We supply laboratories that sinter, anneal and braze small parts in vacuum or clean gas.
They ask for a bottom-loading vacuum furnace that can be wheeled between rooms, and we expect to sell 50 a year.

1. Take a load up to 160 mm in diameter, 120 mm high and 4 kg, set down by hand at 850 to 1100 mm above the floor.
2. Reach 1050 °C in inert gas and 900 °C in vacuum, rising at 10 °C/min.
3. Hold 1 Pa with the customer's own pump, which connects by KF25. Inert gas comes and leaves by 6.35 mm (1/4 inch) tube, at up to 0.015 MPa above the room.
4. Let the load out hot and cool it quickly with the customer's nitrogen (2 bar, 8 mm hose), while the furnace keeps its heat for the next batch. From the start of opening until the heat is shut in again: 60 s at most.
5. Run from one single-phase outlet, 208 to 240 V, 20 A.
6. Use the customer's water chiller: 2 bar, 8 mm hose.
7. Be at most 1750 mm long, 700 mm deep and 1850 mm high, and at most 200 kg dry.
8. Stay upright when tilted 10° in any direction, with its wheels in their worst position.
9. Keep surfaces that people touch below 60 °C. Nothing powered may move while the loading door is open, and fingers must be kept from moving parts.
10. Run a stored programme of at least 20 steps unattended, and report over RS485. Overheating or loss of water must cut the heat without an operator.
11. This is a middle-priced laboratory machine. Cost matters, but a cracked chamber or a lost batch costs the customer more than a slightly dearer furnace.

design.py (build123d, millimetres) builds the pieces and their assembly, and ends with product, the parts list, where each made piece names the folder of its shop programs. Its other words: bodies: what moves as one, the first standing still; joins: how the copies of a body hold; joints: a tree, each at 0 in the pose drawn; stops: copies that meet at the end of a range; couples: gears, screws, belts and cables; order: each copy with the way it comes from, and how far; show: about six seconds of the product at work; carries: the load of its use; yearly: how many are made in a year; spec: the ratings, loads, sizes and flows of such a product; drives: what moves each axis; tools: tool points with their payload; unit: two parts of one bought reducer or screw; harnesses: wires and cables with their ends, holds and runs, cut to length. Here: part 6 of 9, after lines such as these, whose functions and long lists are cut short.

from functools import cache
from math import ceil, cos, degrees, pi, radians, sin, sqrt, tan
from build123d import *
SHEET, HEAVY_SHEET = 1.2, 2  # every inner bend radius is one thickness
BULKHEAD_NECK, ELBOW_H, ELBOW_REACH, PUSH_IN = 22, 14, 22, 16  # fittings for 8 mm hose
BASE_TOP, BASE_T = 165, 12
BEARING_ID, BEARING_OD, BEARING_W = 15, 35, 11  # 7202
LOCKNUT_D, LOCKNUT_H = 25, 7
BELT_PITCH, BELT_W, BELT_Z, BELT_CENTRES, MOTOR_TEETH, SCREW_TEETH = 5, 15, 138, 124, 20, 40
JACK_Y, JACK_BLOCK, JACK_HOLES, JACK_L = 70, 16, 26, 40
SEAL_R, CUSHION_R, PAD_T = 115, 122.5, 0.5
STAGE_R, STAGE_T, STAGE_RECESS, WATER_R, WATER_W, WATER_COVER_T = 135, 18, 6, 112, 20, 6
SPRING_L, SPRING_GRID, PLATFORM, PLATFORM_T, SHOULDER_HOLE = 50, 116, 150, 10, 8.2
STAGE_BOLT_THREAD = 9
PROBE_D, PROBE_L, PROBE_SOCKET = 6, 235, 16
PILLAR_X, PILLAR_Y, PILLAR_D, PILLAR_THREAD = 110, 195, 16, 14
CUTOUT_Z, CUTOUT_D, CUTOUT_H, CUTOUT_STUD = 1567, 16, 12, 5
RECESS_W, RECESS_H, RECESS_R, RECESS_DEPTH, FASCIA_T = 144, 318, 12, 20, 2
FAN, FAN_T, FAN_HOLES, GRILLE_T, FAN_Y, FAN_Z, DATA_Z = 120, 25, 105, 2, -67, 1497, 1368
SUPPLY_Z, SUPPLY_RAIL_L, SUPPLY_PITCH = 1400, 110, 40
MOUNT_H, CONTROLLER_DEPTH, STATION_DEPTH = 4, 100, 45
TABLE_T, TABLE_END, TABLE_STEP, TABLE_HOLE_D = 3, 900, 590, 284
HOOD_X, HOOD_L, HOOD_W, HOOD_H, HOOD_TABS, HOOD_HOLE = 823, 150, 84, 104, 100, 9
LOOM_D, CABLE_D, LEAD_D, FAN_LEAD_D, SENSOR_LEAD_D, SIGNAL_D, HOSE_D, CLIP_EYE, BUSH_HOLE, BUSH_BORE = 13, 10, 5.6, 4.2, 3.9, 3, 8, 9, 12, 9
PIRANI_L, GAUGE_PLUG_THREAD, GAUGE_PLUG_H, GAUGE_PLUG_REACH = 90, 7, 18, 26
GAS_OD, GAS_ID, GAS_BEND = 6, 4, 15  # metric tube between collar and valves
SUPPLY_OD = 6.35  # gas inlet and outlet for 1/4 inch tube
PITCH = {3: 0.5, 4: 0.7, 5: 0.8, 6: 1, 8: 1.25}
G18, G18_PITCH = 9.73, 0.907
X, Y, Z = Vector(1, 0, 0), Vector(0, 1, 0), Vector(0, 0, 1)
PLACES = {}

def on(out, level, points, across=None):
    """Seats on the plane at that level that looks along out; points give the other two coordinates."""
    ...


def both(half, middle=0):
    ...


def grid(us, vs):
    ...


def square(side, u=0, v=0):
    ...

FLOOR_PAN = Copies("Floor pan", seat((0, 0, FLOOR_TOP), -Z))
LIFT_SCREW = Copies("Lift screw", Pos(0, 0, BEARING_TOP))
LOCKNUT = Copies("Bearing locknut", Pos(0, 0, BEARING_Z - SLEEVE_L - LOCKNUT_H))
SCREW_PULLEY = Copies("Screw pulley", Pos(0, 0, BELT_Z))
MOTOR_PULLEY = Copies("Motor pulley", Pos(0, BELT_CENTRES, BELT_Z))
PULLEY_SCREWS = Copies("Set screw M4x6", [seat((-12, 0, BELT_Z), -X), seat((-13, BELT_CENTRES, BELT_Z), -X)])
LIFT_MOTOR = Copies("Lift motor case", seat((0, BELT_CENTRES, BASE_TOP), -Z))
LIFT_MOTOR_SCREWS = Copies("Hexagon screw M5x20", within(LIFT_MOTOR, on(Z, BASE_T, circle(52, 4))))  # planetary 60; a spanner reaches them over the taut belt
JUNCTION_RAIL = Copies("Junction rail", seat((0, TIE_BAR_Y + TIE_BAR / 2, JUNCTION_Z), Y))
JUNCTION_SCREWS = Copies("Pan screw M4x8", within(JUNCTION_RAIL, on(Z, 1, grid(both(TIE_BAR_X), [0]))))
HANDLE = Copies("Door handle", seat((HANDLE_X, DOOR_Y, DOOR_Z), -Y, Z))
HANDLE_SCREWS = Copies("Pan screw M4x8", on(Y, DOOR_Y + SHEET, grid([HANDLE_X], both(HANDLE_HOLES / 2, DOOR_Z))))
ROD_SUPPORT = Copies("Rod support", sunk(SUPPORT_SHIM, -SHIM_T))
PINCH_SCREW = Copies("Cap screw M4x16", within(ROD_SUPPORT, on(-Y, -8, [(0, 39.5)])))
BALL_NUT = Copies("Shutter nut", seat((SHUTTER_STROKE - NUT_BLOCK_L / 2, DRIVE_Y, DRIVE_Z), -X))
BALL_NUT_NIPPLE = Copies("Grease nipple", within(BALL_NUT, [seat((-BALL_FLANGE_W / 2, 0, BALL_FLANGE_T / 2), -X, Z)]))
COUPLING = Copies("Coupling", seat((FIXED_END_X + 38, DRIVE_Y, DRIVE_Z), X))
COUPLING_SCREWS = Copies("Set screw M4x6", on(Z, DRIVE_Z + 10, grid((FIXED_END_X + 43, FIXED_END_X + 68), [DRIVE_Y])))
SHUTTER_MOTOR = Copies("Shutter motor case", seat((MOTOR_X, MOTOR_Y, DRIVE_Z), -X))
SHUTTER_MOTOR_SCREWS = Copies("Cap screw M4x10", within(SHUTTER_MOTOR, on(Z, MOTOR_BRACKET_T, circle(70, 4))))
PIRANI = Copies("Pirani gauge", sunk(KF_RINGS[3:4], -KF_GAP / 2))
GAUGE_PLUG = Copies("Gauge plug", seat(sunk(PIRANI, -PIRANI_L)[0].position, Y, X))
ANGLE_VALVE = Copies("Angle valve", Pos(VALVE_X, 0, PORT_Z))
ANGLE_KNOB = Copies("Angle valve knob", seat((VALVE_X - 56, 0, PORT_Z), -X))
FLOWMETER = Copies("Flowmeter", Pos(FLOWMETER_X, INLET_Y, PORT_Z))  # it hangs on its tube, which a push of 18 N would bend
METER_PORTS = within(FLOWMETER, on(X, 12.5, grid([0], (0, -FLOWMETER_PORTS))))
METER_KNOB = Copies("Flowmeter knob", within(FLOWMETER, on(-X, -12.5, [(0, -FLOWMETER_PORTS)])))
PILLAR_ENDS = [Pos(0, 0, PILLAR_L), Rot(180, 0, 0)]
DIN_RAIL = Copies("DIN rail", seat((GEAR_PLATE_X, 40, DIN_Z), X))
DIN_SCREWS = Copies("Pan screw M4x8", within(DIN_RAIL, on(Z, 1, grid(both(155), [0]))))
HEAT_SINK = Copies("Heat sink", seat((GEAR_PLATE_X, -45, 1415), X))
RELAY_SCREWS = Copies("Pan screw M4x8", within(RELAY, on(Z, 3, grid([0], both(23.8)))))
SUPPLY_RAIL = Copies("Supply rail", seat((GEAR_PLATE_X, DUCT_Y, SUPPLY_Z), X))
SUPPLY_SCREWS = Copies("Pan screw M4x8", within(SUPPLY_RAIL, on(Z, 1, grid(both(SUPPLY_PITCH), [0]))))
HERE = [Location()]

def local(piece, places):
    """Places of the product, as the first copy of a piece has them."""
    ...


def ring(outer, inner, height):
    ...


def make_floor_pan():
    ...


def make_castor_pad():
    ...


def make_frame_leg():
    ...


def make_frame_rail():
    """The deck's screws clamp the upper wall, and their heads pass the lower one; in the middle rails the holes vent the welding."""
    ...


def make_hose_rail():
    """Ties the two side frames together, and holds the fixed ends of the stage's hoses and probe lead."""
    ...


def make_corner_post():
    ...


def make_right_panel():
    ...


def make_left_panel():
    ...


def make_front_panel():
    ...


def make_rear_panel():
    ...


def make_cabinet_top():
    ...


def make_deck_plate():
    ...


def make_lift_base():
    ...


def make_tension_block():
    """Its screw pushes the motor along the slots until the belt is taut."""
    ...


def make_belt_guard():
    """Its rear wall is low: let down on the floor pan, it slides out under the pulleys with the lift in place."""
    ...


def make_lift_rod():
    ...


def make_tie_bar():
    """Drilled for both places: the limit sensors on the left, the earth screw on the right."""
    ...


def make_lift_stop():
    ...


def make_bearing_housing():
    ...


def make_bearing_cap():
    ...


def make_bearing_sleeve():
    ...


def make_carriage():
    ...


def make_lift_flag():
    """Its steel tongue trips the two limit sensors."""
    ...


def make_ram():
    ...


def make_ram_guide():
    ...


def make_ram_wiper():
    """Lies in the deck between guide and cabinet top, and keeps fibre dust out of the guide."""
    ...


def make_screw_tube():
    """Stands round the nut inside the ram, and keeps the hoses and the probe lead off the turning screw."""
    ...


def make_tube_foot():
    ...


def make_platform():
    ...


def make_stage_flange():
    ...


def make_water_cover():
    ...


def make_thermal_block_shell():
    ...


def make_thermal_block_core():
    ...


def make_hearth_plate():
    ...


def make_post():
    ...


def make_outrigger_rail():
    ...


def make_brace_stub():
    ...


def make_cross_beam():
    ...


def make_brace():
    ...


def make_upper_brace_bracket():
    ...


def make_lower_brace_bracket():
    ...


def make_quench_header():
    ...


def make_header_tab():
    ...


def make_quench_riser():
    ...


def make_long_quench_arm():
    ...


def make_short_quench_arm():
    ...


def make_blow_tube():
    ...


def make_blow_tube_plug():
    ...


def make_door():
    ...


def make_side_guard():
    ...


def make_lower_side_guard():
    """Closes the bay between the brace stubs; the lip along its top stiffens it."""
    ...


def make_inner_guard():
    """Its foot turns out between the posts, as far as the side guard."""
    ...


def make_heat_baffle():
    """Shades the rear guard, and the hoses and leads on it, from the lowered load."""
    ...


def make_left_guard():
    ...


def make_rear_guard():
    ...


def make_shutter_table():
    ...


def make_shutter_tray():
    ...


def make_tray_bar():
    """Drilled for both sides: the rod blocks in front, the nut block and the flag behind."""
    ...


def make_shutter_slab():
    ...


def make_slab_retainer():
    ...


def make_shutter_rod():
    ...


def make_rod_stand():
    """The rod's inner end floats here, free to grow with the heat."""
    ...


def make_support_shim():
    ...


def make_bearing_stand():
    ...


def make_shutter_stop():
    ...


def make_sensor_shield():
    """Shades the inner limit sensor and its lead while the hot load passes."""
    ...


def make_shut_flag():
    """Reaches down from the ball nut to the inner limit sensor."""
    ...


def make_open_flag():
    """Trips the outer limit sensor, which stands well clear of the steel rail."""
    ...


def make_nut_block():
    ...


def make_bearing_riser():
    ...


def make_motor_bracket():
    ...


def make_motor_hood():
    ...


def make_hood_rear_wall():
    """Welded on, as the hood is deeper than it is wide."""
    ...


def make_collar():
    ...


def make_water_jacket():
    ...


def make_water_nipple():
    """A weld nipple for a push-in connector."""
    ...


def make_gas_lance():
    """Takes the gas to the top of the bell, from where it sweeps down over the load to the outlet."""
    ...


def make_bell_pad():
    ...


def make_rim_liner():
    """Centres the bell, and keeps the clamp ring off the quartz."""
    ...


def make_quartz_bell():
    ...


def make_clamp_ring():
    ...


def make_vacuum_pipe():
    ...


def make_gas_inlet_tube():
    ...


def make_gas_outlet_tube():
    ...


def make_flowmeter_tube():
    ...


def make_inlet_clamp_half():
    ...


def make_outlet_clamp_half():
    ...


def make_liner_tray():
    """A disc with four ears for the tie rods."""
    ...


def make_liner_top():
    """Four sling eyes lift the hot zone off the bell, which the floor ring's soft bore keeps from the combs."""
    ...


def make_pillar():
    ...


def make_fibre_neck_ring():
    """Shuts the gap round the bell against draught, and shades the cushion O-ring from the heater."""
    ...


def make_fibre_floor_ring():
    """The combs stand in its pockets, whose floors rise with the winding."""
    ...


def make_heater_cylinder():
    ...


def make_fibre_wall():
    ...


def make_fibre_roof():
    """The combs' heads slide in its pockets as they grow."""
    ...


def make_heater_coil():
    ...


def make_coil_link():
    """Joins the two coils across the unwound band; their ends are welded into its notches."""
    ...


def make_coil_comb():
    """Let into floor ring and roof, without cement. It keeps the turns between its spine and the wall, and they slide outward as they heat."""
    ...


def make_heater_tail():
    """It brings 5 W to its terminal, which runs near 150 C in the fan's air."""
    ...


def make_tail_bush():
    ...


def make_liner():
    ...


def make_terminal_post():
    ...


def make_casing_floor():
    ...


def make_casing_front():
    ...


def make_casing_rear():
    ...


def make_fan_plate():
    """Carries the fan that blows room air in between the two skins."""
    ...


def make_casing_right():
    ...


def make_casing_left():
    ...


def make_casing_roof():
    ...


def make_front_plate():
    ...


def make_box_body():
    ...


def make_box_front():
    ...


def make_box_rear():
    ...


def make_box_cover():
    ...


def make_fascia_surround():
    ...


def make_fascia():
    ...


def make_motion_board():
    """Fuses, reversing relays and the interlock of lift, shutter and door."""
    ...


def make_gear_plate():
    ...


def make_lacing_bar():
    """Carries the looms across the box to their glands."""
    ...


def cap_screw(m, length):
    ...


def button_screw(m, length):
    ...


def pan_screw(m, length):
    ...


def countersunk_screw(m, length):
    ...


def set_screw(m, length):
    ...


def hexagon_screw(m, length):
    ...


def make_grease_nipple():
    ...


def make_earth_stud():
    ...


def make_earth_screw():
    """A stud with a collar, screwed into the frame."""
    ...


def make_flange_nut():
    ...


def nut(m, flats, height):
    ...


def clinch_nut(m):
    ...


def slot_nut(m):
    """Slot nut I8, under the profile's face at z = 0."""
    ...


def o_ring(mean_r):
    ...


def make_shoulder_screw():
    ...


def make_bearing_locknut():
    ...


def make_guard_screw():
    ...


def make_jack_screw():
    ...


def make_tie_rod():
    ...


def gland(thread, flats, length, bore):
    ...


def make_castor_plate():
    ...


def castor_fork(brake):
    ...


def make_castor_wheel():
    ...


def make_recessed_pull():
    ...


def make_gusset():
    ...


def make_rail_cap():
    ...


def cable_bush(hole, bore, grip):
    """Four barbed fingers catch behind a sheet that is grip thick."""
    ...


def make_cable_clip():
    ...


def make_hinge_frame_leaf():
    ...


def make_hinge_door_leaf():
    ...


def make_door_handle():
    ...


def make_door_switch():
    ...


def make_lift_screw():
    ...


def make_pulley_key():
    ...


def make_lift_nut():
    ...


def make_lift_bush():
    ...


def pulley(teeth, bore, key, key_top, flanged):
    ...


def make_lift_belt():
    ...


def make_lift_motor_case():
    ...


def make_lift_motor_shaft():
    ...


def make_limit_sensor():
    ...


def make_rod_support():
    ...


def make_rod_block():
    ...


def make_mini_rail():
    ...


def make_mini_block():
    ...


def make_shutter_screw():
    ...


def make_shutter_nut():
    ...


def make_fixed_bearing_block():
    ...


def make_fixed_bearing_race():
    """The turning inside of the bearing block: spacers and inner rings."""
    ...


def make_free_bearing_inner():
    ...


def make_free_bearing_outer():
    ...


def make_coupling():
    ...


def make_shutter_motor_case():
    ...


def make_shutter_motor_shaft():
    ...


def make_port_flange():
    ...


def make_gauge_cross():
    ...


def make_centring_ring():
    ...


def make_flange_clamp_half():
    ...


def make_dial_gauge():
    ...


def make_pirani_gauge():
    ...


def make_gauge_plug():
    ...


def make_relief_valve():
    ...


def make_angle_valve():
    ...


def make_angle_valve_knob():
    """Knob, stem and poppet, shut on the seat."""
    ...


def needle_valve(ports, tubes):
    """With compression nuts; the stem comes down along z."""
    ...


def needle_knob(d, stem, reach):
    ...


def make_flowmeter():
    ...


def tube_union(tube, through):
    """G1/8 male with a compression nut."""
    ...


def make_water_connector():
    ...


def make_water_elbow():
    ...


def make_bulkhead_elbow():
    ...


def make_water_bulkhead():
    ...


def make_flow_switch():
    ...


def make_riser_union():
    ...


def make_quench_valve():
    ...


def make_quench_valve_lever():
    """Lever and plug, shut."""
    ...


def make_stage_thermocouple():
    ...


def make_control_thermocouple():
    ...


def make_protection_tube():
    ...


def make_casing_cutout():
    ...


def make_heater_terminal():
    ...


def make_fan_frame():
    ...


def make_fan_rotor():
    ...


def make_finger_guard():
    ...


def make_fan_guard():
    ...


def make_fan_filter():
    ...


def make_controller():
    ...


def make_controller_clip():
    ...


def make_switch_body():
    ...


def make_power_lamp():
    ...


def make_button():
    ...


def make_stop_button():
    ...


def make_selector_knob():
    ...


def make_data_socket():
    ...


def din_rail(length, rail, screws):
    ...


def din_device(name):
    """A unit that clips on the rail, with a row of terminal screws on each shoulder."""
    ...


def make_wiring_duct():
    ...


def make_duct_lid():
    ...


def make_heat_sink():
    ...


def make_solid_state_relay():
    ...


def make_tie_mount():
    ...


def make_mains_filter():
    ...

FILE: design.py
# ---------------------------------------------------------------- assembly


def placed(name, piece):
    return [place * piece for place in PLACES[name]]


if __name__ == "__main__":
    assembly = Compound(children=[
        *placed("Floor pan", make_floor_pan()),  # Floor pan
        *placed("Castor pad", make_castor_pad()),  # Castor pad
        *placed("Frame leg", make_frame_leg()),  # Frame leg
        *placed("Frame rail", make_frame_rail()),  # Frame rail
        *placed("Hose rail", make_hose_rail()),  # Hose rail
        *placed("Corner post", make_corner_post()),  # Corner post
        *placed("Right panel", make_right_panel()),  # Right panel
        *placed("Left panel", make_left_panel()),  # Left panel
        *placed("Front panel", make_front_panel()),  # Front panel
        *placed("Rear panel", make_rear_panel()),  # Rear panel
        *placed("Cabinet top", make_cabinet_top()),  # Cabinet top
        *placed("Recessed pull", make_recessed_pull()),  # Recessed pull
        *placed("Castor plate", make_castor_plate()),  # Castor plate
        *placed("Castor fork", castor_fork(False)),  # Castor fork
        *placed("Castor brake fork", castor_fork(True)),  # Castor brake fork
        *placed("Castor wheel", make_castor_wheel()),  # Castor wheel
        *placed("Water bulkhead", make_water_bulkhead()),  # Water bulkhead
        *placed("Bulkhead elbow", make_bulkhead_elbow()),  # Bulkhead elbow
        *placed("Flow switch", make_flow_switch()),  # Flow switch
        *placed("Quench valve", make_quench_valve()),  # Quench valve
        *placed("Quench valve lever", make_quench_valve_lever()),  # Quench valve lever
        *placed("Deck plate", make_deck_plate()),  # Deck plate
        *placed("Lift base", make_lift_base()),  # Lift base
        *placed("Lift rod", make_lift_rod()),  # Lift rod
        *placed("Tie bar", make_tie_bar()),  # Tie bar
        *placed("Lift stop", make_lift_stop()),  # Lift stop
        *placed("Bearing housing", make_bearing_housing()),  # Bearing housing
        *placed("Bearing cap", make_bearing_cap()),  # Bearing cap
        *placed("Bearing sleeve", make_bearing_sleeve()),  # Bearing sleeve
        *placed("Carriage", make_carriage()),  # Carriage
        *placed("Ram", make_ram()),  # Ram
        *placed("Ram guide", make_ram_guide()),  # Ram guide
        *placed("Ram wiper", make_ram_wiper()),  # Ram wiper
        *placed("Screw tube", make_screw_tube()),  # Screw tube
        *placed("Tube foot", make_tube_foot()),  # Tube foot
        *placed("Tension block", make_tension_block()),  # Tension block
        *placed("Belt guard", make_belt_guard()),  # Belt guard
        *placed("Lift flag", make_lift_flag()),  # Lift flag
        *placed("Grease nipple", make_grease_nipple()),  # Grease nipple
        *placed("Lift bearing outer", ring(BEARING_OD, 21.5, BEARING_W)),  # Lift bearing outer
        *placed("Lift bearing inner", ring(21.4, BEARING_ID, BEARING_W)),  # Lift bearing inner
        *placed("Bearing locknut", make_bearing_locknut()),  # Bearing locknut
        *placed("Lift screw", make_lift_screw()),  # Lift screw
        *placed("Lift nut", make_lift_nut()),  # Lift nut
        *placed("Lift bush", make_lift_bush()),  # Lift bush
        *placed("Pulley key", make_pulley_key()),  # Pulley key
        *placed("Screw pulley", pulley(SCREW_TEETH, 12, 4, 7.8, False)),  # Screw pulley
        *placed("Motor pulley", pulley(MOTOR_TEETH, 14, 5, 9.3, True)),  # Motor pulley
        *placed("Lift belt", make_lift_belt()),  # Lift belt
        *placed("Lift motor case", make_lift_motor_case()),  # Lift motor case
        *placed("Lift motor shaft", make_lift_motor_shaft()),  # Lift motor shaft
        *placed("Limit sensor", make_limit_sensor()),  # Limit sensor
        *placed("Hose gland", gland(16, 19, 24, HOSE_D)),  # Hose gland
        *placed("Probe lead gland", gland(8, 11, 16, SIGNAL_D)),  # Probe lead gland
        *placed("Platform", make_platform()),  # Platform
        *placed("Stage flange", make_stage_flange()),  # Stage flange
        *placed("Water cover", make_water_cover()),  # Water cover
        *placed("Thermal block shell", make_thermal_block_shell()),  # Thermal block shell
        *placed("Thermal block core", make_thermal_block_core()),  # Thermal block core
        *placed("Hearth plate", make_hearth_plate()),  # Hearth plate
        *placed("Stage spring", ring(18, 9, SPRING_L)),  # Stage spring
        *placed("Shoulder screw", make_shoulder_screw()),  # Shoulder screw
        *placed("Water elbow", make_water_elbow()),  # Water elbow
        *placed("Probe gland", tube_union(PROBE_D, PROBE_D + 0.4)),  # Probe gland
        *placed("Stage thermocouple", make_stage_thermocouple()),  # Stage thermocouple
        *placed("Chamber O-ring", o_ring(SEAL_R)),  # Chamber O-ring
        *placed("Post", make_post()),  # Post
        *placed("Outrigger rail", make_outrigger_rail()),  # Outrigger rail
        *placed("Brace stub", make_brace_stub()),  # Brace stub
        *placed("Cross beam", make_cross_beam()),  # Cross beam
        *placed("Brace", make_brace()),  # Brace
        *placed("Upper brace bracket", make_upper_brace_bracket()),  # Upper brace bracket
        *placed("Lower brace bracket", make_lower_brace_bracket()),  # Lower brace bracket
        *placed("Gusset", make_gusset()),  # Gusset
        *placed("Rail cap", make_rail_cap()),  # Rail cap
        *placed("Cable clip", make_cable_clip()),  # Cable clip
        *placed("Cable bush", cable_bush(BUSH_HOLE, BUSH_BORE, HEAVY_SHEET)),  # Cable bush
        *placed("Guard bush", cable_bush(BUSH_HOLE, BUSH_BORE, SHEET)),  # Guard bush
        *placed("Table bush", cable_bush(BUSH_HOLE, BUSH_BORE, TABLE_T)),  # Table bush
        *placed("Lead bush", cable_bush(HOOD_HOLE, LEAD_D, SHEET)),  # Lead bush
        *placed("Quench header", make_quench_header()),  # Quench header
        *placed("Header tab", make_header_tab()),  # Header tab
        *placed("Quench riser", make_quench_riser()),  # Quench riser
        *placed("Long quench arm", make_long_quench_arm()),  # Long quench arm
        *placed("Short quench arm", make_short_quench_arm()),  # Short quench arm
        *placed("Blow tube", make_blow_tube()),  # Blow tube
        *placed("Blow tube plug", make_blow_tube_plug()),  # Blow tube plug
        *placed("Riser union", make_riser_union()),  # Riser union
        *placed("Door", make_door()),  # Door
        *placed("Side guard", make_side_guard()),  # Side guard
        *placed("Lower side guard", make_lower_side_guard()),  # Lower side guard
        *placed("Left guard", make_left_guard()),  # Left guard
        *placed("Rear guard", make_rear_guard()),  # Rear guard
        *placed("Inner guard", make_inner_guard()),  # Inner guard
        *placed("Heat baffle", make_heat_baffle()),  # Heat baffle
        *placed("Hinge frame leaf", make_hinge_frame_leaf()),  # Hinge frame leaf
        *placed("Hinge door leaf", make_hinge_door_leaf()),  # Hinge door leaf
        *placed("Door handle", make_door_handle()),  # Door handle
        *placed("Door switch", make_door_switch()),  # Door switch
        *placed("Guard screw", make_guard_screw()),  # Guard screw
        *placed("Shutter table", make_shutter_table()),  # Shutter table
        *placed("Shutter tray", make_shutter_tray()),  # Shutter tray
        *placed("Tray bar", make_tray_bar()),  # Tray bar
        *placed("Shutter slab", make_shutter_slab()),  # Shutter slab
        *placed("Slab retainer", make_slab_retainer()),  # Slab retainer
        *placed("Shutter rod", make_shutter_rod()),  # Shutter rod
        *placed("Rod stand", make_rod_stand()),  # Rod stand
        *placed("Support shim", make_support_shim()),  # Support shim
        *placed("Bearing stand", make_bearing_stand()),  # Bearing stand
        *placed("Shutter stop", make_shutter_stop()),  # Shutter stop
        *placed("Sensor shield", make_sensor_shield()),  # Sensor shield
        *placed("Shut flag", make_shut_flag()),  # Shut flag
        *placed("Open flag", make_open_flag()),  # Open flag
        *placed("Nut block", make_nut_block()),  # Nut block
        *placed("Bearing riser", make_bearing_riser()),  # Bearing riser
        *placed("Motor bracket", make_motor_bracket()),  # Motor bracket
        *placed("Motor hood", make_motor_hood()),  # Motor hood
        *placed("Hood rear wall", make_hood_rear_wall()),  # Hood rear wall
        *placed("Rod support", make_rod_support()),  # Rod support
        *placed("Rod block", make_rod_block()),  # Rod block
        *placed("Mini rail", make_mini_rail()),  # Mini rail
        *placed("Mini block", make_mini_block()),  # Mini block
        *placed("Shutter screw", make_shutter_screw()),  # Shutter screw
        *placed("Shutter nut", make_shutter_nut()),  # Shutter nut
        *placed("Fixed bearing block", make_fixed_bearing_block()),  # Fixed bearing block
        *placed("Fixed bearing race", make_fixed_bearing_race()),  # Fixed bearing race
        *placed("Free bearing outer", make_free_bearing_outer()),  # Free bearing outer
        *placed("Free bearing inner", make_free_bearing_inner()),  # Free bearing inner
        *placed("Coupling", make_coupling()),  # Coupling
        *placed("Shutter motor case", make_shutter_motor_case()),  # Shutter motor case
        *placed("Shutter motor shaft", make_shutter_motor_shaft()),  # Shutter motor shaft
        *placed("Collar", make_collar()),  # Collar
        *placed("Water jacket", make_water_jacket()),  # Water jacket
        *placed("Water nipple", make_water_nipple()),  # Water nipple
        *placed("Water connector", make_water_connector()),  # Water connector
        *placed("Gas lance", make_gas_lance()),  # Gas lance
        *placed("Bell pad", make_bell_pad()),  # Bell pad
        *placed("Quartz bell", make_quartz_bell()),  # Quartz bell
        *placed("Rim liner", make_rim_liner()),  # Rim liner
        *placed("Clamp ring", make_clamp_ring()),  # Clamp ring
        *placed("Cushion O-ring", o_ring(CUSHION_R)),  # Cushion O-ring
        *placed("Vacuum pipe", make_vacuum_pipe()),  # Vacuum pipe
        *placed("Gas inlet tube", make_gas_inlet_tube()),  # Gas inlet tube
        *placed("Gas outlet tube", make_gas_outlet_tube()),  # Gas outlet tube
        *placed("Flowmeter tube", make_flowmeter_tube()),  # Flowmeter tube
        *placed("Inlet clamp half", make_inlet_clamp_half()),  # Inlet clamp half
        *placed("Outlet clamp half", make_outlet_clamp_half()),  # Outlet clamp half
        *placed("Port flange", make_port_flange()),  # Port flange
        *placed("Gauge cross", make_gauge_cross()),  # Gauge cross
        *placed("Centring ring", make_centring_ring()),  # Centring ring
        *placed("Centring O-ring", o_ring(16.5)),  # Centring O-ring
        *placed("Flange clamp half", make_flange_clamp_half()),  # Flange clamp half
        *placed("Dial gauge", make_dial_gauge()),  # Dial gauge
        *placed("Pirani gauge", make_pirani_gauge()),  # Pirani gauge
        *placed("Gauge plug", make_gauge_plug()),  # Gauge plug
        *placed("Relief valve", make_relief_valve()),  # Relief valve
        *placed("Angle valve", make_angle_valve()),  # Angle valve
        *placed("Angle valve knob", make_angle_valve_knob()),  # Angle valve knob
        *placed("Inlet valve", needle_valve([X, -X], [GAS_OD, GAS_OD])),  # Inlet valve
        *placed("Inlet valve knob", needle_knob(22, 20.5, 14)),  # Inlet valve knob
        *placed("Outlet valve", needle_valve([X, -Z], [GAS_OD, SUPPLY_OD])),  # Outlet valve
        *placed("Outlet valve knob", needle_knob(22, 20.5, 20)),  # Outlet valve knob
        *placed("Flowmeter", make_flowmeter()),  # Flowmeter
        *placed("Flowmeter knob", needle_knob(18, 12, 38)),  # Flowmeter knob
        *placed("Tube union", tube_union(GAS_OD, 4)),  # Tube union
        *placed("Supply union", tube_union(SUPPLY_OD, 4)),  # Supply union
        *placed("Pillar", make_pillar()),  # Pillar
        *placed("Liner tray", make_liner_tray()),  # Liner tray
        *placed("Liner", make_liner()),  # Liner
        *placed("Liner top", make_liner_top()),  # Liner top
        *placed("Fibre neck ring", make_fibre_neck_ring()),  # Fibre neck ring
        *placed("Fibre floor ring", make_fibre_floor_ring()),  # Fibre floor ring
        *placed("Heater cylinder", make_heater_cylinder()),  # Heater cylinder
        *placed("Fibre wall", make_fibre_wall()),  # Fibre wall
        *placed("Fibre roof", make_fibre_roof()),  # Fibre roof
        *placed("Heater coil", make_heater_coil()),  # Heater coil
        *placed("Coil link", make_coil_link()),  # Coil link
        *placed("Coil comb", make_coil_comb()),  # Coil comb
        *placed("Heater tail", make_heater_tail()),  # Heater tail
        *placed("Tail bush", make_tail_bush()),  # Tail bush
        *placed("Terminal post", make_terminal_post()),  # Terminal post
        *placed("Heater terminal", make_heater_terminal()),  # Heater terminal
        *placed("Control thermocouple", make_control_thermocouple()),  # Control thermocouple
        *placed("Limit thermocouple", make_control_thermocouple()),  # Limit thermocouple
        *placed("Protection tube", make_protection_tube()),  # Protection tube
        *placed("Casing cut-out", make_casing_cutout()),  # Casing cut-out
        *placed("Tie rod", make_tie_rod()),  # Tie rod
        *placed("Casing floor", make_casing_floor()),  # Casing floor
        *placed("Casing front", make_casing_front()),  # Casing front
        *placed("Casing rear", make_casing_rear()),  # Casing rear
        *placed("Casing right", make_casing_right()),  # Casing right
        *placed("Casing left", make_casing_left()),  # Casing left
        *placed("Casing roof", make_casing_roof()),  # Casing roof
        *placed("Front plate", make_front_plate()),  # Front plate
        *placed("Fan plate", make_fan_plate()),  # Fan plate
        *placed("Fan frame", make_fan_frame()),  # Fan frame
        *placed("Fan rotor", make_fan_rotor()),  # Fan rotor
        *placed("Fan guard", make_fan_guard()),  # Fan guard
        *placed("Finger guard", make_finger_guard()),  # Finger guard
        *placed("Fan filter", make_fan_filter()),  # Fan filter
        *placed("Conduit gland", gland(25, 28, 30, 21.4)),  # Conduit gland
        *placed("Box body", make_box_body()),  # Box body
        *placed("Box front", make_box_front()),  # Box front
        *placed("Box rear", make_box_rear()),  # Box rear
        *placed("Box cover", make_box_cover()),  # Box cover
        *placed("Fascia surround", make_fascia_surround()),  # Fascia surround
        *placed("Fascia", make_fascia()),  # Fascia
        *placed("Gear plate", make_gear_plate()),  # Gear plate
        *placed("Lacing bar", make_lacing_bar()),  # Lacing bar
        *placed("Motion board", make_motion_board()),  # Motion board
        *placed("Controller", make_controller()),  # Controller
        *placed("Controller clip", make_controller_clip()),  # Controller clip
        *placed("Power lamp", make_power_lamp()),  # Power lamp
        *placed("Stop switch", make_switch_body()),  # Stop switch
        *placed("Stop button", make_stop_button()),  # Stop button
        *placed("Button switch", make_switch_body()),  # Button switch
        *placed("Green button", make_button()),  # Green button
        *placed("Red button", make_button()),  # Red button
        *placed("Selector switch", make_switch_body()),  # Selector switch
        *placed("Selector knob", make_selector_knob()),  # Selector knob
        *placed("Main switch", make_switch_body()),  # Main switch
        *placed("Main switch knob", make_selector_knob()),  # Main switch knob
        *placed("Data socket", make_data_socket()),  # Data socket
        *placed("Jack screw", make_jack_screw()),  # Jack screw
        *placed("Cable gland", gland(16, 19, 24, CABLE_D)),  # Cable gland
        *placed("Loom gland", gland(20, 24, 28, LOOM_D)),  # Loom gland
        *placed("Lead gland", gland(16, 19, 24, LEAD_D)),  # Lead gland
        *placed("DIN rail", din_rail(330, DIN_RAIL, DIN_SCREWS)),  # DIN rail
        *placed("Junction rail", din_rail(140, JUNCTION_RAIL, JUNCTION_SCREWS)),  # Junction rail
        *placed("Circuit breaker", din_device("Circuit breaker")),  # Circuit breaker
        *placed("Fuse holder", din_device("Fuse holder")),  # Fuse holder
        *placed("Contactor", din_device("Contactor")),  # Contactor
        *placed("Terminal strip", din_device("Terminal strip")),  # Terminal strip
        *placed("Signal strip", din_device("Signal strip")),  # Signal strip
        *placed("Junction strip", din_device("Junction strip")),  # Junction strip
        *placed("Water relay", din_device("Water relay")),  # Water relay
        *placed("Wiring duct", make_wiring_duct()),  # Wiring duct
        *placed("Duct lid", make_duct_lid()),  # Duct lid
        *placed("Heat sink", make_heat_sink()),  # Heat sink
        *placed("Solid-state relay", make_solid_state_relay()),  # Solid-state relay
        *placed("Supply rail", din_rail(SUPPLY_RAIL_L, SUPPLY_RAIL, SUPPLY_SCREWS)),  # Supply rail
        *placed("Drive supply", din_device("Drive supply")),  # Drive supply
        *placed("Control supply", din_device("Control supply")),  # Control supply
        *placed("Temperature limiter", din_device("Temperature limiter")),  # Temperature limiter
        *placed("Mains filter", make_mains_filter()),  # Mains filter
        *placed("Tie mount", make_tie_mount()),  # Tie mount
        *placed("Tie bridge", make_tie_mount()),  # Tie bridge
        *placed("Weld standoff", ring(8, 4, RECESS_DEPTH)),  # Weld standoff
        *placed("Standoff M4x10", ring(7.1, 4, 10)),  # Standoff M4x10
        *placed("Standoff M3x10", ring(4.2, 3, 10)),  # Standoff M3x10
        *placed("Clinch nut M4", clinch_nut(4)),  # Clinch nut M4
        *placed("Clinch nut M6", clinch_nut(6)),  # Clinch nut M6
        *placed("Hard clinch nut M4", clinch_nut(4)),  # Hard clinch nut M4
        *placed("Hard clinch nut M5", clinch_nut(5)),  # Hard clinch nut M5
        *placed("Nut M6", nut(6, 10, 5.2)),  # Nut M6
        *placed("Earth stud", make_earth_stud()),  # Earth stud
        *placed("Fascia earth stud", make_earth_stud()),  # Fascia earth stud
        *placed("Earth screw", make_earth_screw()),  # Earth screw
        *placed("Flange nut M4", make_flange_nut()),  # Flange nut M4
        *placed("Hexagon screw M5x20", hexagon_screw(5, 20)),  # Hexagon screw M5x20
        *placed("Hexagon screw M6x40", hexagon_screw(6, JACK_L)),  # Hexagon screw M6x40
        *placed("Panel nut M8", nut(8, 11, 3)),  # Panel nut M8
        *placed("Panel nut M16", nut(16, 20, 5)),  # Panel nut M16
        *placed("Panel nut M20", nut(20, 24, 5)),  # Panel nut M20
        *placed("Panel nut M22", nut(22, 27, 5)),  # Panel nut M22
        *placed("Panel nut M25", nut(25, 30, 5)),  # Panel nut M25
        *placed("Slot nut M4", slot_nut(4)),  # Slot nut M4
        *placed("Slot nut M5", slot_nut(5)),  # Slot nut M5
        *placed("Slot nut M6", slot_nut(6)),  # Slot nut M6
        *placed("Slot nut M8", slot_nut(8)),  # Slot nut M8
        *placed("Button screw M6x10", button_screw(6, 10)),  # Button screw M6x10
        *placed("Button screw M6x12", button_screw(6, 12)),  # Button screw M6x12
        *placed("Button screw M6x20", button_screw(6, 20)),  # Button screw M6x20
        *placed("Button screw M8x16", button_screw(8, 16)),  # Button screw M8x16
        *placed("Cap screw M3x8", cap_screw(3, 8)),  # Cap screw M3x8
        *placed("Cap screw M3x22", cap_screw(3, 22)),  # Cap screw M3x22
        *placed("Cap screw M3x25", cap_screw(3, 25)),  # Cap screw M3x25
        *placed("Cap screw M3x35", cap_screw(3, 35)),  # Cap screw M3x35
        *placed("Cap screw M4x8", cap_screw(4, 8)),  # Cap screw M4x8
        *placed("Cap screw M4x10", cap_screw(4, 10)),  # Cap screw M4x10
        *placed("Cap screw M4x16", cap_screw(4, 16)),  # Cap screw M4x16
        *placed("Cap screw M4x20", cap_screw(4, 20)),  # Cap screw M4x20
        *placed("Cap screw M4x35", cap_screw(4, 35)),  # Cap screw M4x35
        *placed("Cap screw M4x45", cap_screw(4, 45)),  # Cap screw M4x45
        *placed("Cap screw M4x55", cap_screw(4, 55)),  # Cap screw M4x55
        *placed("Cap screw M5x16", cap_screw(5, 16)),  # Cap screw M5x16
        *placed("Cap screw M5x20", cap_screw(5, 20)),  # Cap screw M5x20
        *placed("Cap screw M5x25", cap_screw(5, 25)),  # Cap screw M5x25
        *placed("Cap screw M5x30", cap_screw(5, 30)),  # Cap screw M5x30
        *placed("Cap screw M5x45", cap_screw(5, 45)),  # Cap screw M5x45
        *placed("Cap screw M6x10", cap_screw(6, 10)),  # Cap screw M6x10
        *placed("Cap screw M6x35", cap_screw(6, 35)),  # Cap screw M6x35
        *placed("Cap screw M8x20", cap_screw(8, 20)),  # Cap screw M8x20
        *placed("Cap screw M8x30", cap_screw(8, 30)),  # Cap screw M8x30
        *placed("Countersunk screw M8x25", countersunk_screw(8, 25)),  # Countersunk screw M8x25
        *placed("Pan screw M3x6", pan_screw(3, 6)),  # Pan screw M3x6
        *placed("Pan screw M4x6", pan_screw(4, 6)),  # Pan screw M4x6
        *placed("Pan screw M4x8", pan_screw(4, 8)),  # Pan screw M4x8
        *placed("Pan screw M4x10", pan_screw(4, 10)),  # Pan screw M4x10
        *placed("Pan screw M4x35", pan_screw(4, 35)),  # Pan screw M4x35
        *placed("Set screw M4x6", set_screw(4, 6)),  # Set screw M4x6
    ])

# ---------------------------------------------------------------- pieces

STEEL, GALVANISED, STAINLESS, ALUMINIUM, EXTRUDED = "steel DC01", "galvanised steel DX51D", "stainless steel 304", "aluminium 6061-T6", "aluminium 6063-T6"
FIBRE, QUARTZ, BRASS, BEARING_STEEL = "ceramic fibre board", "quartz glass", "brass C360", "bearing steel 100Cr6"
BEIGE, BLUE, BLACK, WHITE = "#d8c6a8 paint", "#5288c4 paint", "black plastic", "white"
BRIGHT, ZINC, ANODISED = "stainless steel", "zinc steel", "aluminium"

CASTOR = "swivel castor 65 x 26, 100 kg, any brake pedal within 95 of the swivel"
HINGE = "corner hinge 60, die-cast"
LIFT_DRIVE = "DC planetary gear motor 24 V 90 W, 10:1, 300 rpm, 2.5 N m"
LEAD_SCREW = "lead screw Tr20x4 x 533 with machined end and bronze flange nut"
LIFT_BEARING = "angular contact bearing 7202, 15 x 35 x 11"
SHUTTER_DRIVE = "DC gear motor 24 V 15 W, frame 60, 5:1, 600 rpm, 0.19 N m"
BALL_SET = "ball screw 1204 x 829 with machined ends and flange nut"
FIXED_UNIT, FREE_BEARING = "bearing unit BK10 with locknut", "ball bearing 608-2Z, 8 x 22 x 7"
MINI_GUIDE = "miniature linear guide 12, rail 450 with one long block"
VACUUM_VALVE = "KF25 manual angle valve"
STRAIGHT_VALVE, CORNER_VALVE = "straight needle valve for 6 mm tube", "angle needle valve, 6 mm to 1/4 inch tube"
METER = "float flowmeter 0.5 to 5 l/min with needle valve"
BALL_VALVE = "panel ball valve M16x1.5, push-in 8"
COUPLE, SHEATH = "type K thermocouple for 1250 C, mineral insulated in a Ni-Cr-Si sheath", "nichrome"
FAN_UNIT = "axial fan motor 120 x 25, 24 V 7 W, 3400 rpm, 190 m3/h, with a 2-pole socket"
STOP_UNIT, BUTTON_UNIT = "latching stop switch 22 mm, 2 NC, 230 V 6 A", "push button switch 22 mm, 230 V 6 A"
SELECTOR_UNIT, MAIN_UNIT = "selector switch 22 mm, 3 positions, sprung to the middle, 230 V 6 A", "rotary main switch 22 mm, 2 poles, 230 V 25 A"


def made(material, finish):
    return {"material": material, "finish": finish}


def bought(name, material, finish, grams, tapped=()):
    return {"bought": name, "material": material, "finish": finish, "grams": grams} | ({"threads": tapped} if tapped else {})


def standard(name):
    return {"bought": name, "finish": ZINC}


def seal(name, material="silicone", finish="red rubber"):
    return {"bought": name, "material": material, "finish": finish}


def threads(places, d, z0, z1, pitch=None, male=False):
    return [{"male": male, "d": d, "pitch": pitch or PITCH[d], "from": (p * Pos(0, 0, z0)).position, "to": (p * Pos(0, 0, z1)).position} for p in places]


def neck(d, length):
    return threads(HERE, d, 0, -length, 1.5, male=True)


G18_STUD = threads(HERE, G18, 0, -6.5, G18_PITCH, male=True)

PIECES = {
    # Cabinet
    "Floor pan": made(STEEL, BEIGE),
    "Castor pad": made("mild steel S235", BEIGE),
    "Frame leg": made("mild steel S235", BEIGE),
    "Frame rail": made("mild steel S235", BEIGE),
    "Hose rail": made(STEEL, BEIGE),
    "Corner post": made(STEEL, BEIGE),
    "Right panel": made(STEEL, BEIGE),
    "Left panel": made(STEEL, BEIGE),
    "Front panel": made(STEEL, BEIGE),
    "Rear panel": made(STEEL, BEIGE),
    "Cabinet top": made(STEEL, BLUE),
    "Recessed pull": bought("snap-in recessed pull 112 x 44", "ABS", "chrome", 25),
    "Castor plate": bought(CASTOR, STEEL, ZINC, 150),
    "Castor fork": bought(CASTOR, STEEL, ZINC, 170),
    "Castor brake fork": bought(CASTOR, STEEL, ZINC, 220),
    "Castor wheel": bought(CASTOR, "PA6", BLACK, 90),
    "Water bulkhead": bought("bulkhead union M16x1.5, push-in 8", BRASS, "nickel", 35, neck(16, BULKHEAD_NECK)),
    "Bulkhead elbow": bought("bulkhead elbow M16x1.5, push-in 8", BRASS, "nickel", 50, neck(16, BULKHEAD_NECK)),
    "Flow switch": bought("bulkhead flow switch M16x1.5, push-in 8, reed contact 24 V, makes above 1 l/min", BRASS, "nickel", 170, neck(16, BULKHEAD_NECK)),
    "Quench valve": bought(BALL_VALVE, BRASS, "nickel", 140, neck(16, BULKHEAD_NECK)),
    "Quench valve lever": bought(BALL_VALVE, BRASS, "red paint", 30),
    # Lift
    "Deck plate": made(ALUMINIUM, "aluminium"),
    "Lift base": made(ALUMINIUM, "aluminium"),
    "Lift rod": made("hardened shaft steel", "chrome"),
    "Tie bar": made(ALUMINIUM, "aluminium"),
    "Lift stop": made("acetal (POM)", "white plastic"),
    "Bearing housing": made("steel C45", "blackened steel"),
    "Bearing cap": made("mild steel S235", "blackened steel"),
    "Bearing sleeve": made("steel C45", "blackened steel"),
    "Carriage": made(ALUMINIUM, "aluminium"),
    "Ram": made(EXTRUDED, "aluminium"),
    "Ram guide": made("acetal (POM)", "white plastic"),
    "Ram wiper": made("felt", "grey felt"),
    "Screw tube": made(EXTRUDED, "aluminium"),
    "Tube foot": made(ALUMINIUM, "aluminium"),
    "Tension block": made(ALUMINIUM, "aluminium"),
    "Belt guard": made(GALVANISED, ZINC),
    "Lift flag": made(GALVANISED, ZINC),
    "Grease nipple": bought("grease nipple DIN 71412 A, M6", "mild steel S235", ZINC, 3, threads(HERE, 6, 0, -5.5, male=True)),
    "Lift bearing outer": bought(LIFT_BEARING, BEARING_STEEL, "steel", 32),
    "Lift bearing inner": bought(LIFT_BEARING, BEARING_STEEL, "steel", 14),
    "Bearing locknut": bought("self-locking bearing locknut M15x1, 25 x 7", "steel C45", "blackened steel", 14, threads(HERE, 15, LOCKNUT_H, 0, 1)),
    "Lift screw": bought(LEAD_SCREW, "steel C45", "steel", 1050, threads(local(LIFT_SCREW, LOCKNUT), 15, LOCKNUT_H + 2, 0, 1, male=True)),
    "Lift nut": bought(LEAD_SCREW, "bronze CuSn12", "bronze", 250),
    "Lift bush": bought("flanged linear bush LMF20UU", BEARING_STEEL, "steel", 180),
    "Pulley key": bought("parallel key DIN 6885 4 x 4 x 16", "steel C45", "steel", 2),
    "Screw pulley": bought("timing pulley 40-5M-15, bore 12 keyed", ALUMINIUM, "aluminium", 160, threads(local(SCREW_PULLEY, PULLEY_SCREWS[:1]), 4, 17, -6)),
    "Motor pulley": bought("timing pulley 20-5M-15, bore 14 keyed", ALUMINIUM, "aluminium", 35, threads(local(MOTOR_PULLEY, PULLEY_SCREWS[1:]), 4, 0, -6)),
    "Lift belt": bought("timing belt 400-5M-15", "rubber CR", "black rubber", 22),
    "Lift motor case": bought(LIFT_DRIVE, STEEL, "black paint", 2300, threads(local(LIFT_MOTOR, LIFT_MOTOR_SCREWS), 5, -BASE_T, -BASE_T - 10)),
    "Lift motor shaft": bought(LIFT_DRIVE, "steel C45", "steel", 70),
    "Limit sensor": bought("inductive limit switch 18 x 18 x 34, 24 V, 5 mm, PNP, NC and NO outputs", "ABS", "yellow plastic", 20),
    "Hose gland": bought("cable gland M16x1.5, 5 to 10 mm", "PA6", BLACK, 7, neck(16, 9)),
    "Probe lead gland": bought("cable gland M8x1.25, 2 to 4 mm", BRASS, "nickel", 8, threads(HERE, 8, 0, -9, male=True)),
    # Stage
    "Platform": made(ALUMINIUM, "aluminium"),
    "Stage flange": made(STAINLESS, BRIGHT) | {"threads": threads(HERE, G18, 0, 9, G18_PITCH)},
    "Water cover": made(STAINLESS, BRIGHT),
    "Thermal block shell": made(QUARTZ, "clear"),
    "Thermal block core": made(FIBRE, WHITE),
    "Hearth plate": made(FIBRE, WHITE),
    "Stage spring": bought("die spring 18 x 9, free length 55, 96 N/mm", "spring steel", "green paint", 45),
    "Shoulder screw": bought("shoulder screw (stripper bolt) 8 x 60, M6 x 9", "alloy steel 42CrMo4", "blackened steel", 30, threads(HERE, 6, -60, -60 - STAGE_BOLT_THREAD, male=True)),
    "Water elbow": bought("swivel elbow G1/8 with its face seal, push-in 8", BRASS, "nickel", 25, threads(HERE, G18, 0, -WATER_COVER_T, G18_PITCH, male=True)),
    "Probe gland": bought("compression gland G1/8 with its FKM face seal, for a 6 mm probe", STAINLESS, BRIGHT, 25, G18_STUD),
    "Stage thermocouple": bought(f"{COUPLE}, 6 x 235, with a push-pull socket", SHEATH, BRIGHT, 45),
    "Chamber O-ring": seal("ORING 225x5"),
    # Frame
    "Post": made(EXTRUDED, ANODISED),
    "Outrigger rail": made(EXTRUDED, ANODISED),
    "Brace stub": made(EXTRUDED, ANODISED),
    "Cross beam": made(EXTRUDED, ANODISED),
    "Brace": made(EXTRUDED, ANODISED),
    "Upper brace bracket": made(ALUMINIUM, "aluminium"),
    "Lower brace bracket": made(ALUMINIUM, "aluminium"),
    "Gusset": bought("die-cast corner bracket 40 x 40", "aluminium A380", "aluminium", 45),
    "Rail cap": bought("profile end cap 40 x 40", "PA6", BLACK, 7),
    "Cable clip": bought("snap-in cable clip for slot I8", "PA6", BLACK, 3),
    "Cable bush": bought("snap-in cable bush 12, for 2 mm sheet", "PA6", BLACK, 0.5),
    "Guard bush": bought("snap-in cable bush 12, for 1.2 mm sheet", "PA6", BLACK, 0.5),
    "Table bush": bought("snap-in cable bush 12, for 3 mm sheet", "PA6", BLACK, 0.5),
    "Lead bush": bought("snap-in strain relief bush 9, for a 5.6 mm cable", "PA6", BLACK, 1),
    # Quench
    "Quench header": made(STAINLESS, BRIGHT),
    "Header tab": made(STAINLESS, BRIGHT),
    "Quench riser": made(STAINLESS, BRIGHT),
    "Long quench arm": made(STAINLESS, BRIGHT),
    "Short quench arm": made(STAINLESS, BRIGHT),
    "Blow tube": made(STAINLESS, BRIGHT),
    "Blow tube plug": made(STAINLESS, BRIGHT),
    "Riser union": bought("reducing union, 12 compression to push-in 8", BRASS, "nickel", 45),
    # Guards
    "Door": made(STEEL, BEIGE),
    "Side guard": made(STEEL, BEIGE),
    "Lower side guard": made(STEEL, BEIGE),
    "Left guard": made(STEEL, BEIGE),
    "Rear guard": made(STEEL, BEIGE),
    "Inner guard": made(STAINLESS, BRIGHT),
    "Heat baffle": made(STAINLESS, BRIGHT),
    "Hinge frame leaf": bought(HINGE, "zinc", "chrome", 120),
    "Hinge door leaf": bought(HINGE, "zinc", "chrome", 100),
    "Door handle": bought("bow handle 120, M4", ALUMINIUM, "aluminium", 50, threads(local(HANDLE, HANDLE_SCREWS), 4, -SHEET, -SHEET - 10)),
    "Door switch": bought("metal-cased door interlock switch 24 V with a 30 N magnetic catch", "aluminium A380", "aluminium", 60),
    "Guard screw": bought("high-head socket screw M6x12", STAINLESS, BRIGHT, 15, threads(HERE, 6, 0, -12, male=True)),
    # Shutter
    "Shutter table": made(STAINLESS, BRIGHT),
    "Shutter tray": made(STEEL, BLUE),
    "Tray bar": made("mild steel S235", BLUE),
    "Shutter slab": made(FIBRE, WHITE),
    "Slab retainer": made(STAINLESS, BRIGHT),
    "Shutter rod": made("hardened shaft steel", "chrome"),
    "Rod stand": made(ALUMINIUM, "aluminium"),
    "Support shim": made(ALUMINIUM, "aluminium"),
    "Bearing stand": made(ALUMINIUM, "aluminium"),
    "Shutter stop": made(STAINLESS, BRIGHT),
    "Sensor shield": made(STAINLESS, BRIGHT),
    "Shut flag": made(GALVANISED, ZINC),
    "Open flag": made(GALVANISED, ZINC),
    "Nut block": made(ALUMINIUM, "black anodised"),
    "Bearing riser": made(ALUMINIUM, "aluminium"),
    "Motor bracket": made(EXTRUDED, "aluminium"),
    "Motor hood": made(STAINLESS, BRIGHT),
    "Hood rear wall": made(STAINLESS, BRIGHT),
    "Rod support": bought("shaft support SK16", ALUMINIUM, "aluminium", 45, threads(local(ROD_SUPPORT, PINCH_SCREW), 4, -8.75, -20.5)),
    "Rod block": bought("linear bearing block SC16UU", ALUMINIUM, "aluminium", 190),
    "Mini rail": bought(MINI_GUIDE, BEARING_STEEL, "steel", 290),
    "Mini block": bought(MINI_GUIDE, BEARING_STEEL, "steel", 54, threads(on(Z, 13, square(20)), 3, 0, -4)),
    "Shutter screw": bought(BALL_SET, "steel C45", "steel", 680),
    "Shutter nut": bought(BALL_SET, BEARING_STEEL, "steel", 140, threads(local(BALL_NUT, BALL_NUT_NIPPLE), 6, 0, -6.5)),
    "Fixed bearing block": bought(FIXED_UNIT, "steel C45", "blackened steel", 340),
    "Fixed bearing race": bought(FIXED_UNIT, BEARING_STEEL, "steel", 40),
    "Free bearing outer": bought(FREE_BEARING, BEARING_STEEL, "steel", 9),
    "Free bearing inner": bought(FREE_BEARING, BEARING_STEEL, "steel", 3),
    "Coupling": bought("flexible slip coupling 28 x 35, bores 8, set to 0.28 N m", ALUMINIUM, "aluminium", 50, threads(local(COUPLING, COUPLING_SCREWS), 4, 4, -6)),

    "Shutter motor case": bought(SHUTTER_DRIVE, STEEL, "black paint", 1050, threads(local(SHUTTER_MOTOR, SHUTTER_MOTOR_SCREWS), 4, -3, -13)),
    "Shutter motor shaft": bought(SHUTTER_DRIVE, "steel C45", "steel", 20),
    # Chamber
    "Collar": made(STAINLESS, BRIGHT),
    "Water jacket": made(STAINLESS, BRIGHT),
    "Water nipple": made(STAINLESS, BRIGHT),
    "Water connector": bought("straight connector G1/8 with its face seal, push-in 8", BRASS, "nickel", 15, G18_STUD),
    "Gas lance": made(QUARTZ, "clear"),
    "Bell pad": made("PTFE", "white plastic"),
    "Quartz bell": made(QUARTZ, "clear"),
    "Rim liner": made("PTFE", "white plastic"),
    "Clamp ring": made(ALUMINIUM, "aluminium"),
    "Cushion O-ring": seal("ORING 240x5"),
    # Vacuum and gas
    "Vacuum pipe": made(STAINLESS, BRIGHT),
    "Gas inlet tube": made(STAINLESS, BRIGHT),
    "Gas outlet tube": made(STAINLESS, BRIGHT),
    "Flowmeter tube": made(STAINLESS, BRIGHT),
    "Inlet clamp half": made(ALUMINIUM, "aluminium"),
    "Outlet clamp half": made(ALUMINIUM, "aluminium"),
    "Port flange": bought("KF25 weld stub, 20 long", STAINLESS, BRIGHT, 40),
    "Gauge cross": bought("KF25 five-way cross", STAINLESS, BRIGHT, 450),
    "Centring ring": bought("KF25 centring ring", STAINLESS, BRIGHT, 8),
    "Centring O-ring": seal("ORING 28x5", "rubber FKM", "black rubber"),
    "Flange clamp half": bought("KF25 two-screw clamp, half", ALUMINIUM, "aluminium", 30, threads(on(Y, 8, [(-32, 0)]), 4, 0, -7)),
    "Dial gauge": bought("dial gauge 63, -0.1 to 0.15 MPa, KF25", STAINLESS, BRIGHT, 220),
    "Pirani gauge": bought("Pirani gauge 24 V 1 W, KF25, to 0.0001 torr, with a piezo contact that makes at room pressure", STAINLESS, "dark grey paint", 180,
                           threads(local(PIRANI, GAUGE_PLUG), 8, 0, GAUGE_PLUG_THREAD, 1, male=True)),
    "Gauge plug": bought("angled cable plug M8, 4 poles, 30 V 4 A, wired in the field", "PA6", BLACK, 8, threads(HERE, 8, 0, GAUGE_PLUG_THREAD + 1, 1)),
    "Relief valve": bought("KF25 relief valve, vacuum-tight, lifts at 0.02 MPa", STAINLESS, BRIGHT, 130),
    "Angle valve": bought(VACUUM_VALVE, ALUMINIUM, "aluminium", 380, threads(local(ANGLE_VALVE, ANGLE_KNOB), 10, 0, -16, 1.5)),
    "Angle valve knob": bought(VACUUM_VALVE, "bakelite", BLACK, 150, threads(HERE, 10, 0, -40, 1.5, male=True)),
    "Inlet valve": bought(STRAIGHT_VALVE, STAINLESS, BRIGHT, 75, threads(HERE, 5, 18, 5)),
    "Inlet valve knob": bought(STRAIGHT_VALVE, STAINLESS, BRIGHT, 25, threads(HERE, 5, 0, -20.5, male=True)),
    "Outlet valve": bought(CORNER_VALVE, STAINLESS, BRIGHT, 75, threads(HERE, 5, 18, 5)),
    "Outlet valve knob": bought(CORNER_VALVE, STAINLESS, BRIGHT, 25, threads(HERE, 5, 0, -20.5, male=True)),
    "Flowmeter": bought(METER, "acrylic", "clear", 90, threads(local(FLOWMETER, METER_PORTS), G18, 0, -7, G18_PITCH) + threads(local(FLOWMETER, METER_KNOB), 5, 22, 0)),
    "Flowmeter knob": bought(METER, BRASS, "nickel", 25, threads(HERE, 5, 22, -12, male=True)),
    "Tube union": bought("compression union G1/8 with its FKM face seal, to 6 mm tube", STAINLESS, BRIGHT, 25, G18_STUD),
    "Supply union": bought("compression union G1/8 with its FKM face seal, to 1/4 inch tube", STAINLESS, BRIGHT, 25, G18_STUD),
    # Hot zone
    "Pillar": made(STAINLESS, BRIGHT) | {"threads": threads(PILLAR_ENDS, 6, 0, -PILLAR_THREAD)},
    "Liner tray": made(STAINLESS, BRIGHT),
    "Liner": made(STAINLESS, BRIGHT),
    "Liner top": made(STAINLESS, BRIGHT),
    "Fibre neck ring": made(FIBRE, WHITE),
    "Fibre floor ring": made(FIBRE, WHITE),
    "Heater cylinder": made(FIBRE, WHITE),
    "Fibre wall": made(FIBRE, WHITE),
    "Fibre roof": made(FIBRE, WHITE),
    "Heater coil": made("kanthal FeCrAl", "steel"),
    "Coil link": made("kanthal FeCrAl", "steel"),
    "Heater tail": made("kanthal FeCrAl", "steel"),
    "Tail bush": made("ceramic Al2O3", WHITE),
    "Coil comb": made("ceramic Al2O3", WHITE),
    "Terminal post": made(STAINLESS, BRIGHT),
    "Heater terminal": bought("ceramic terminal block, 1 pole, 400 V 32 A", "ceramic steatite", WHITE, 28),
    "Control thermocouple": bought(f"{COUPLE}, 6 x 88, with flange", SHEATH, BRIGHT, 50),
    "Limit thermocouple": bought(f"{COUPLE}, 6 x 88, with flange and red tag", SHEATH, BRIGHT, 50),
    "Protection tube": bought("alumina protection tube 10 x 7 x 92, closed at one end", "ceramic Al2O3", WHITE, 15),
    "Casing cut-out": bought("bimetal thermal cut-out with M4 stud and leads, 250 V 10 A, opens at 150 C", "ceramic steatite", WHITE, 8, threads(HERE, 4, 0, -CUTOUT_STUD, male=True)),
    "Tie rod": standard("ROD M6x385"),
    # Casing
    "Casing floor": made("mild steel S235", BEIGE),
    "Casing front": made(STEEL, BEIGE),
    "Casing rear": made(STEEL, BEIGE),
    "Casing right": made(STEEL, BEIGE),
    "Casing left": made(STEEL, BEIGE),
    "Casing roof": made(STEEL, BEIGE),
    "Front plate": made(STEEL, BLUE),
    "Fan plate": made(STEEL, BEIGE),
    "Fan frame": bought(FAN_UNIT, "PBT-GF30", BLACK, 110),
    "Fan rotor": bought(FAN_UNIT, "PBT-GF30", BLACK, 50),
    "Fan guard": bought("fan filter guard 120 with captive nuts", "ABS", "dark grey plastic", 50, threads(on(Z, 0, square(FAN_HOLES)), 4, 0, 8)),
    "Finger guard": bought("wire finger guard 120", "mild steel S235", "nickel", 40),
    "Fan filter": bought("fan filter pad 118 x 6", "foam", BLACK, 3),
    "Conduit gland": bought("conduit gland M25x1.5 for corrugated conduit 21", "PA6", BLACK, 12, neck(25, 9)),
    # Control box
    "Box body": made(STEEL, BEIGE),
    "Box front": made(STEEL, BEIGE),
    "Box rear": made(STEEL, BEIGE),
    "Box cover": made(STEEL, BEIGE),
    "Fascia surround": made("mild steel S235", BEIGE),
    "Fascia": made("aluminium 5052-H32", "black paint"),
    "Gear plate": made(GALVANISED, ZINC),
    "Lacing bar": made(GALVANISED, ZINC),
    "Motion board": made("FR4", "green plastic"),
    "Controller": bought("PID temperature controller 96 x 48, 230 V 5 W, type K, 30 segments, alarm relay, RS485", "PC-ABS V0", "#55554c plastic", 220),
    "Controller clip": bought("panel mounting clip 96 x 48", "PA6", BLACK, 12),
    "Power lamp": bought("pilot lamp 22 mm, LED 230 V, red", "PC", "#ff3a20 plastic", 20, neck(22, STATION_DEPTH)),
    "Stop switch": bought(STOP_UNIT, "PA6", BLACK, 30, neck(22, STATION_DEPTH)),
    "Stop button": bought(STOP_UNIT, "PC", "red plastic", 8),
    "Button switch": bought(BUTTON_UNIT, "PA6", BLACK, 30, neck(22, STATION_DEPTH)),
    "Green button": bought(BUTTON_UNIT, "PC", "green plastic", 4),
    "Red button": bought(BUTTON_UNIT, "PC", "red plastic", 4),
    "Selector switch": bought(SELECTOR_UNIT, "PA6", BLACK, 30, neck(22, STATION_DEPTH)),
    "Selector knob": bought(SELECTOR_UNIT, "PA6", BLACK, 6),
    "Main switch": bought(MAIN_UNIT, "PA6", "yellow plastic", 60, neck(22, STATION_DEPTH)),
    "Main switch knob": bought(MAIN_UNIT, "PA6", "red plastic", 6),
    "Data socket": bought("D-sub 9 socket with M3 inserts, RS485", "PBT-GF30", "nickel", 8, threads(on(Z, 0, grid(both(12.5), [0])), 3, 0, -5)),
    "Jack screw": bought("D-sub jack screw M3", BRASS, "nickel", 1, threads(HERE, 3, 0, -5, male=True)),
    "Cable gland": bought("cable gland M16x1.5, 5 to 10 mm", "PA6", BLACK, 7, neck(16, 9)),
    "Loom gland": bought("cable gland M20x1.5, 8 to 13 mm", "PA6", BLACK, 10, neck(20, 9)),
    "Lead gland": bought("cable gland M16x1.5, 3 to 7 mm", "PA6", BLACK, 7, neck(16, 9)),
    "DIN rail": bought("DIN rail 35 x 7.5, 330 long", STEEL, ZINC, 115),
    "Junction rail": bought("DIN rail 35 x 7.5, 140 long", STEEL, ZINC, 50),
    "Circuit breaker": bought("clip-on circuit breaker, 2 poles, 230 V C20", "PA6", "light grey plastic", 220),
    "Fuse holder": bought("clip-on fuse holder with fuse 10 x 38, 230 V 4 A", "PA6", "light grey plastic", 60),
    "Contactor": bought("clip-on contactor 25 A, coil 230 V, with a holding contact", "PA6", "dark grey plastic", 350),
    "Terminal strip": bought("clip-on terminal strip, 6 x 4 mm2, 32 A, with an earth terminal and a jumper bar", "PA6", "grey plastic", 55),
    "Signal strip": bought("clip-on terminal strip, 23 x 1.5 mm2, 17 A, with two jumper bars", "PA6", "grey plastic", 120),
    "Junction strip": bought("clip-on terminal strip, 25 x 1.5 mm2, 17 A, with three jumper bars and a pair of type K terminals", "PA6", "grey plastic", 130),
    "Water relay": bought("clip-on interface relay, coil 24 V with diode, contact 230 V 6 A", "PA6", "blue plastic", 60),
    "Wiring duct": bought("slotted wiring duct 25 x 45, 270 long", "PVC", "grey plastic", 50),
    "Duct lid": bought("clip-on lid for wiring duct 25, 270 long", "PVC", "grey plastic", 14),
    "Heat sink": bought("relay heat sink 82 x 80 x 50, 1.5 K/W", EXTRUDED, "aluminium", 290, threads(local(HEAT_SINK, RELAY_SCREWS), 4, -3, -11)),
    "Solid-state relay": bought("solid-state relay 230 V 40 A, input 3 to 32 V", "PBT-GF30", BLACK, 110),
    "Supply rail": bought("DIN rail 35 x 7.5, 110 long", STEEL, ZINC, 40),
    "Drive supply": bought("clip-on regulated power supply 230 V to 24 V 5 A, class II, constant-current limit at 6 A", "PC-ABS V0", "dark grey plastic", 400),
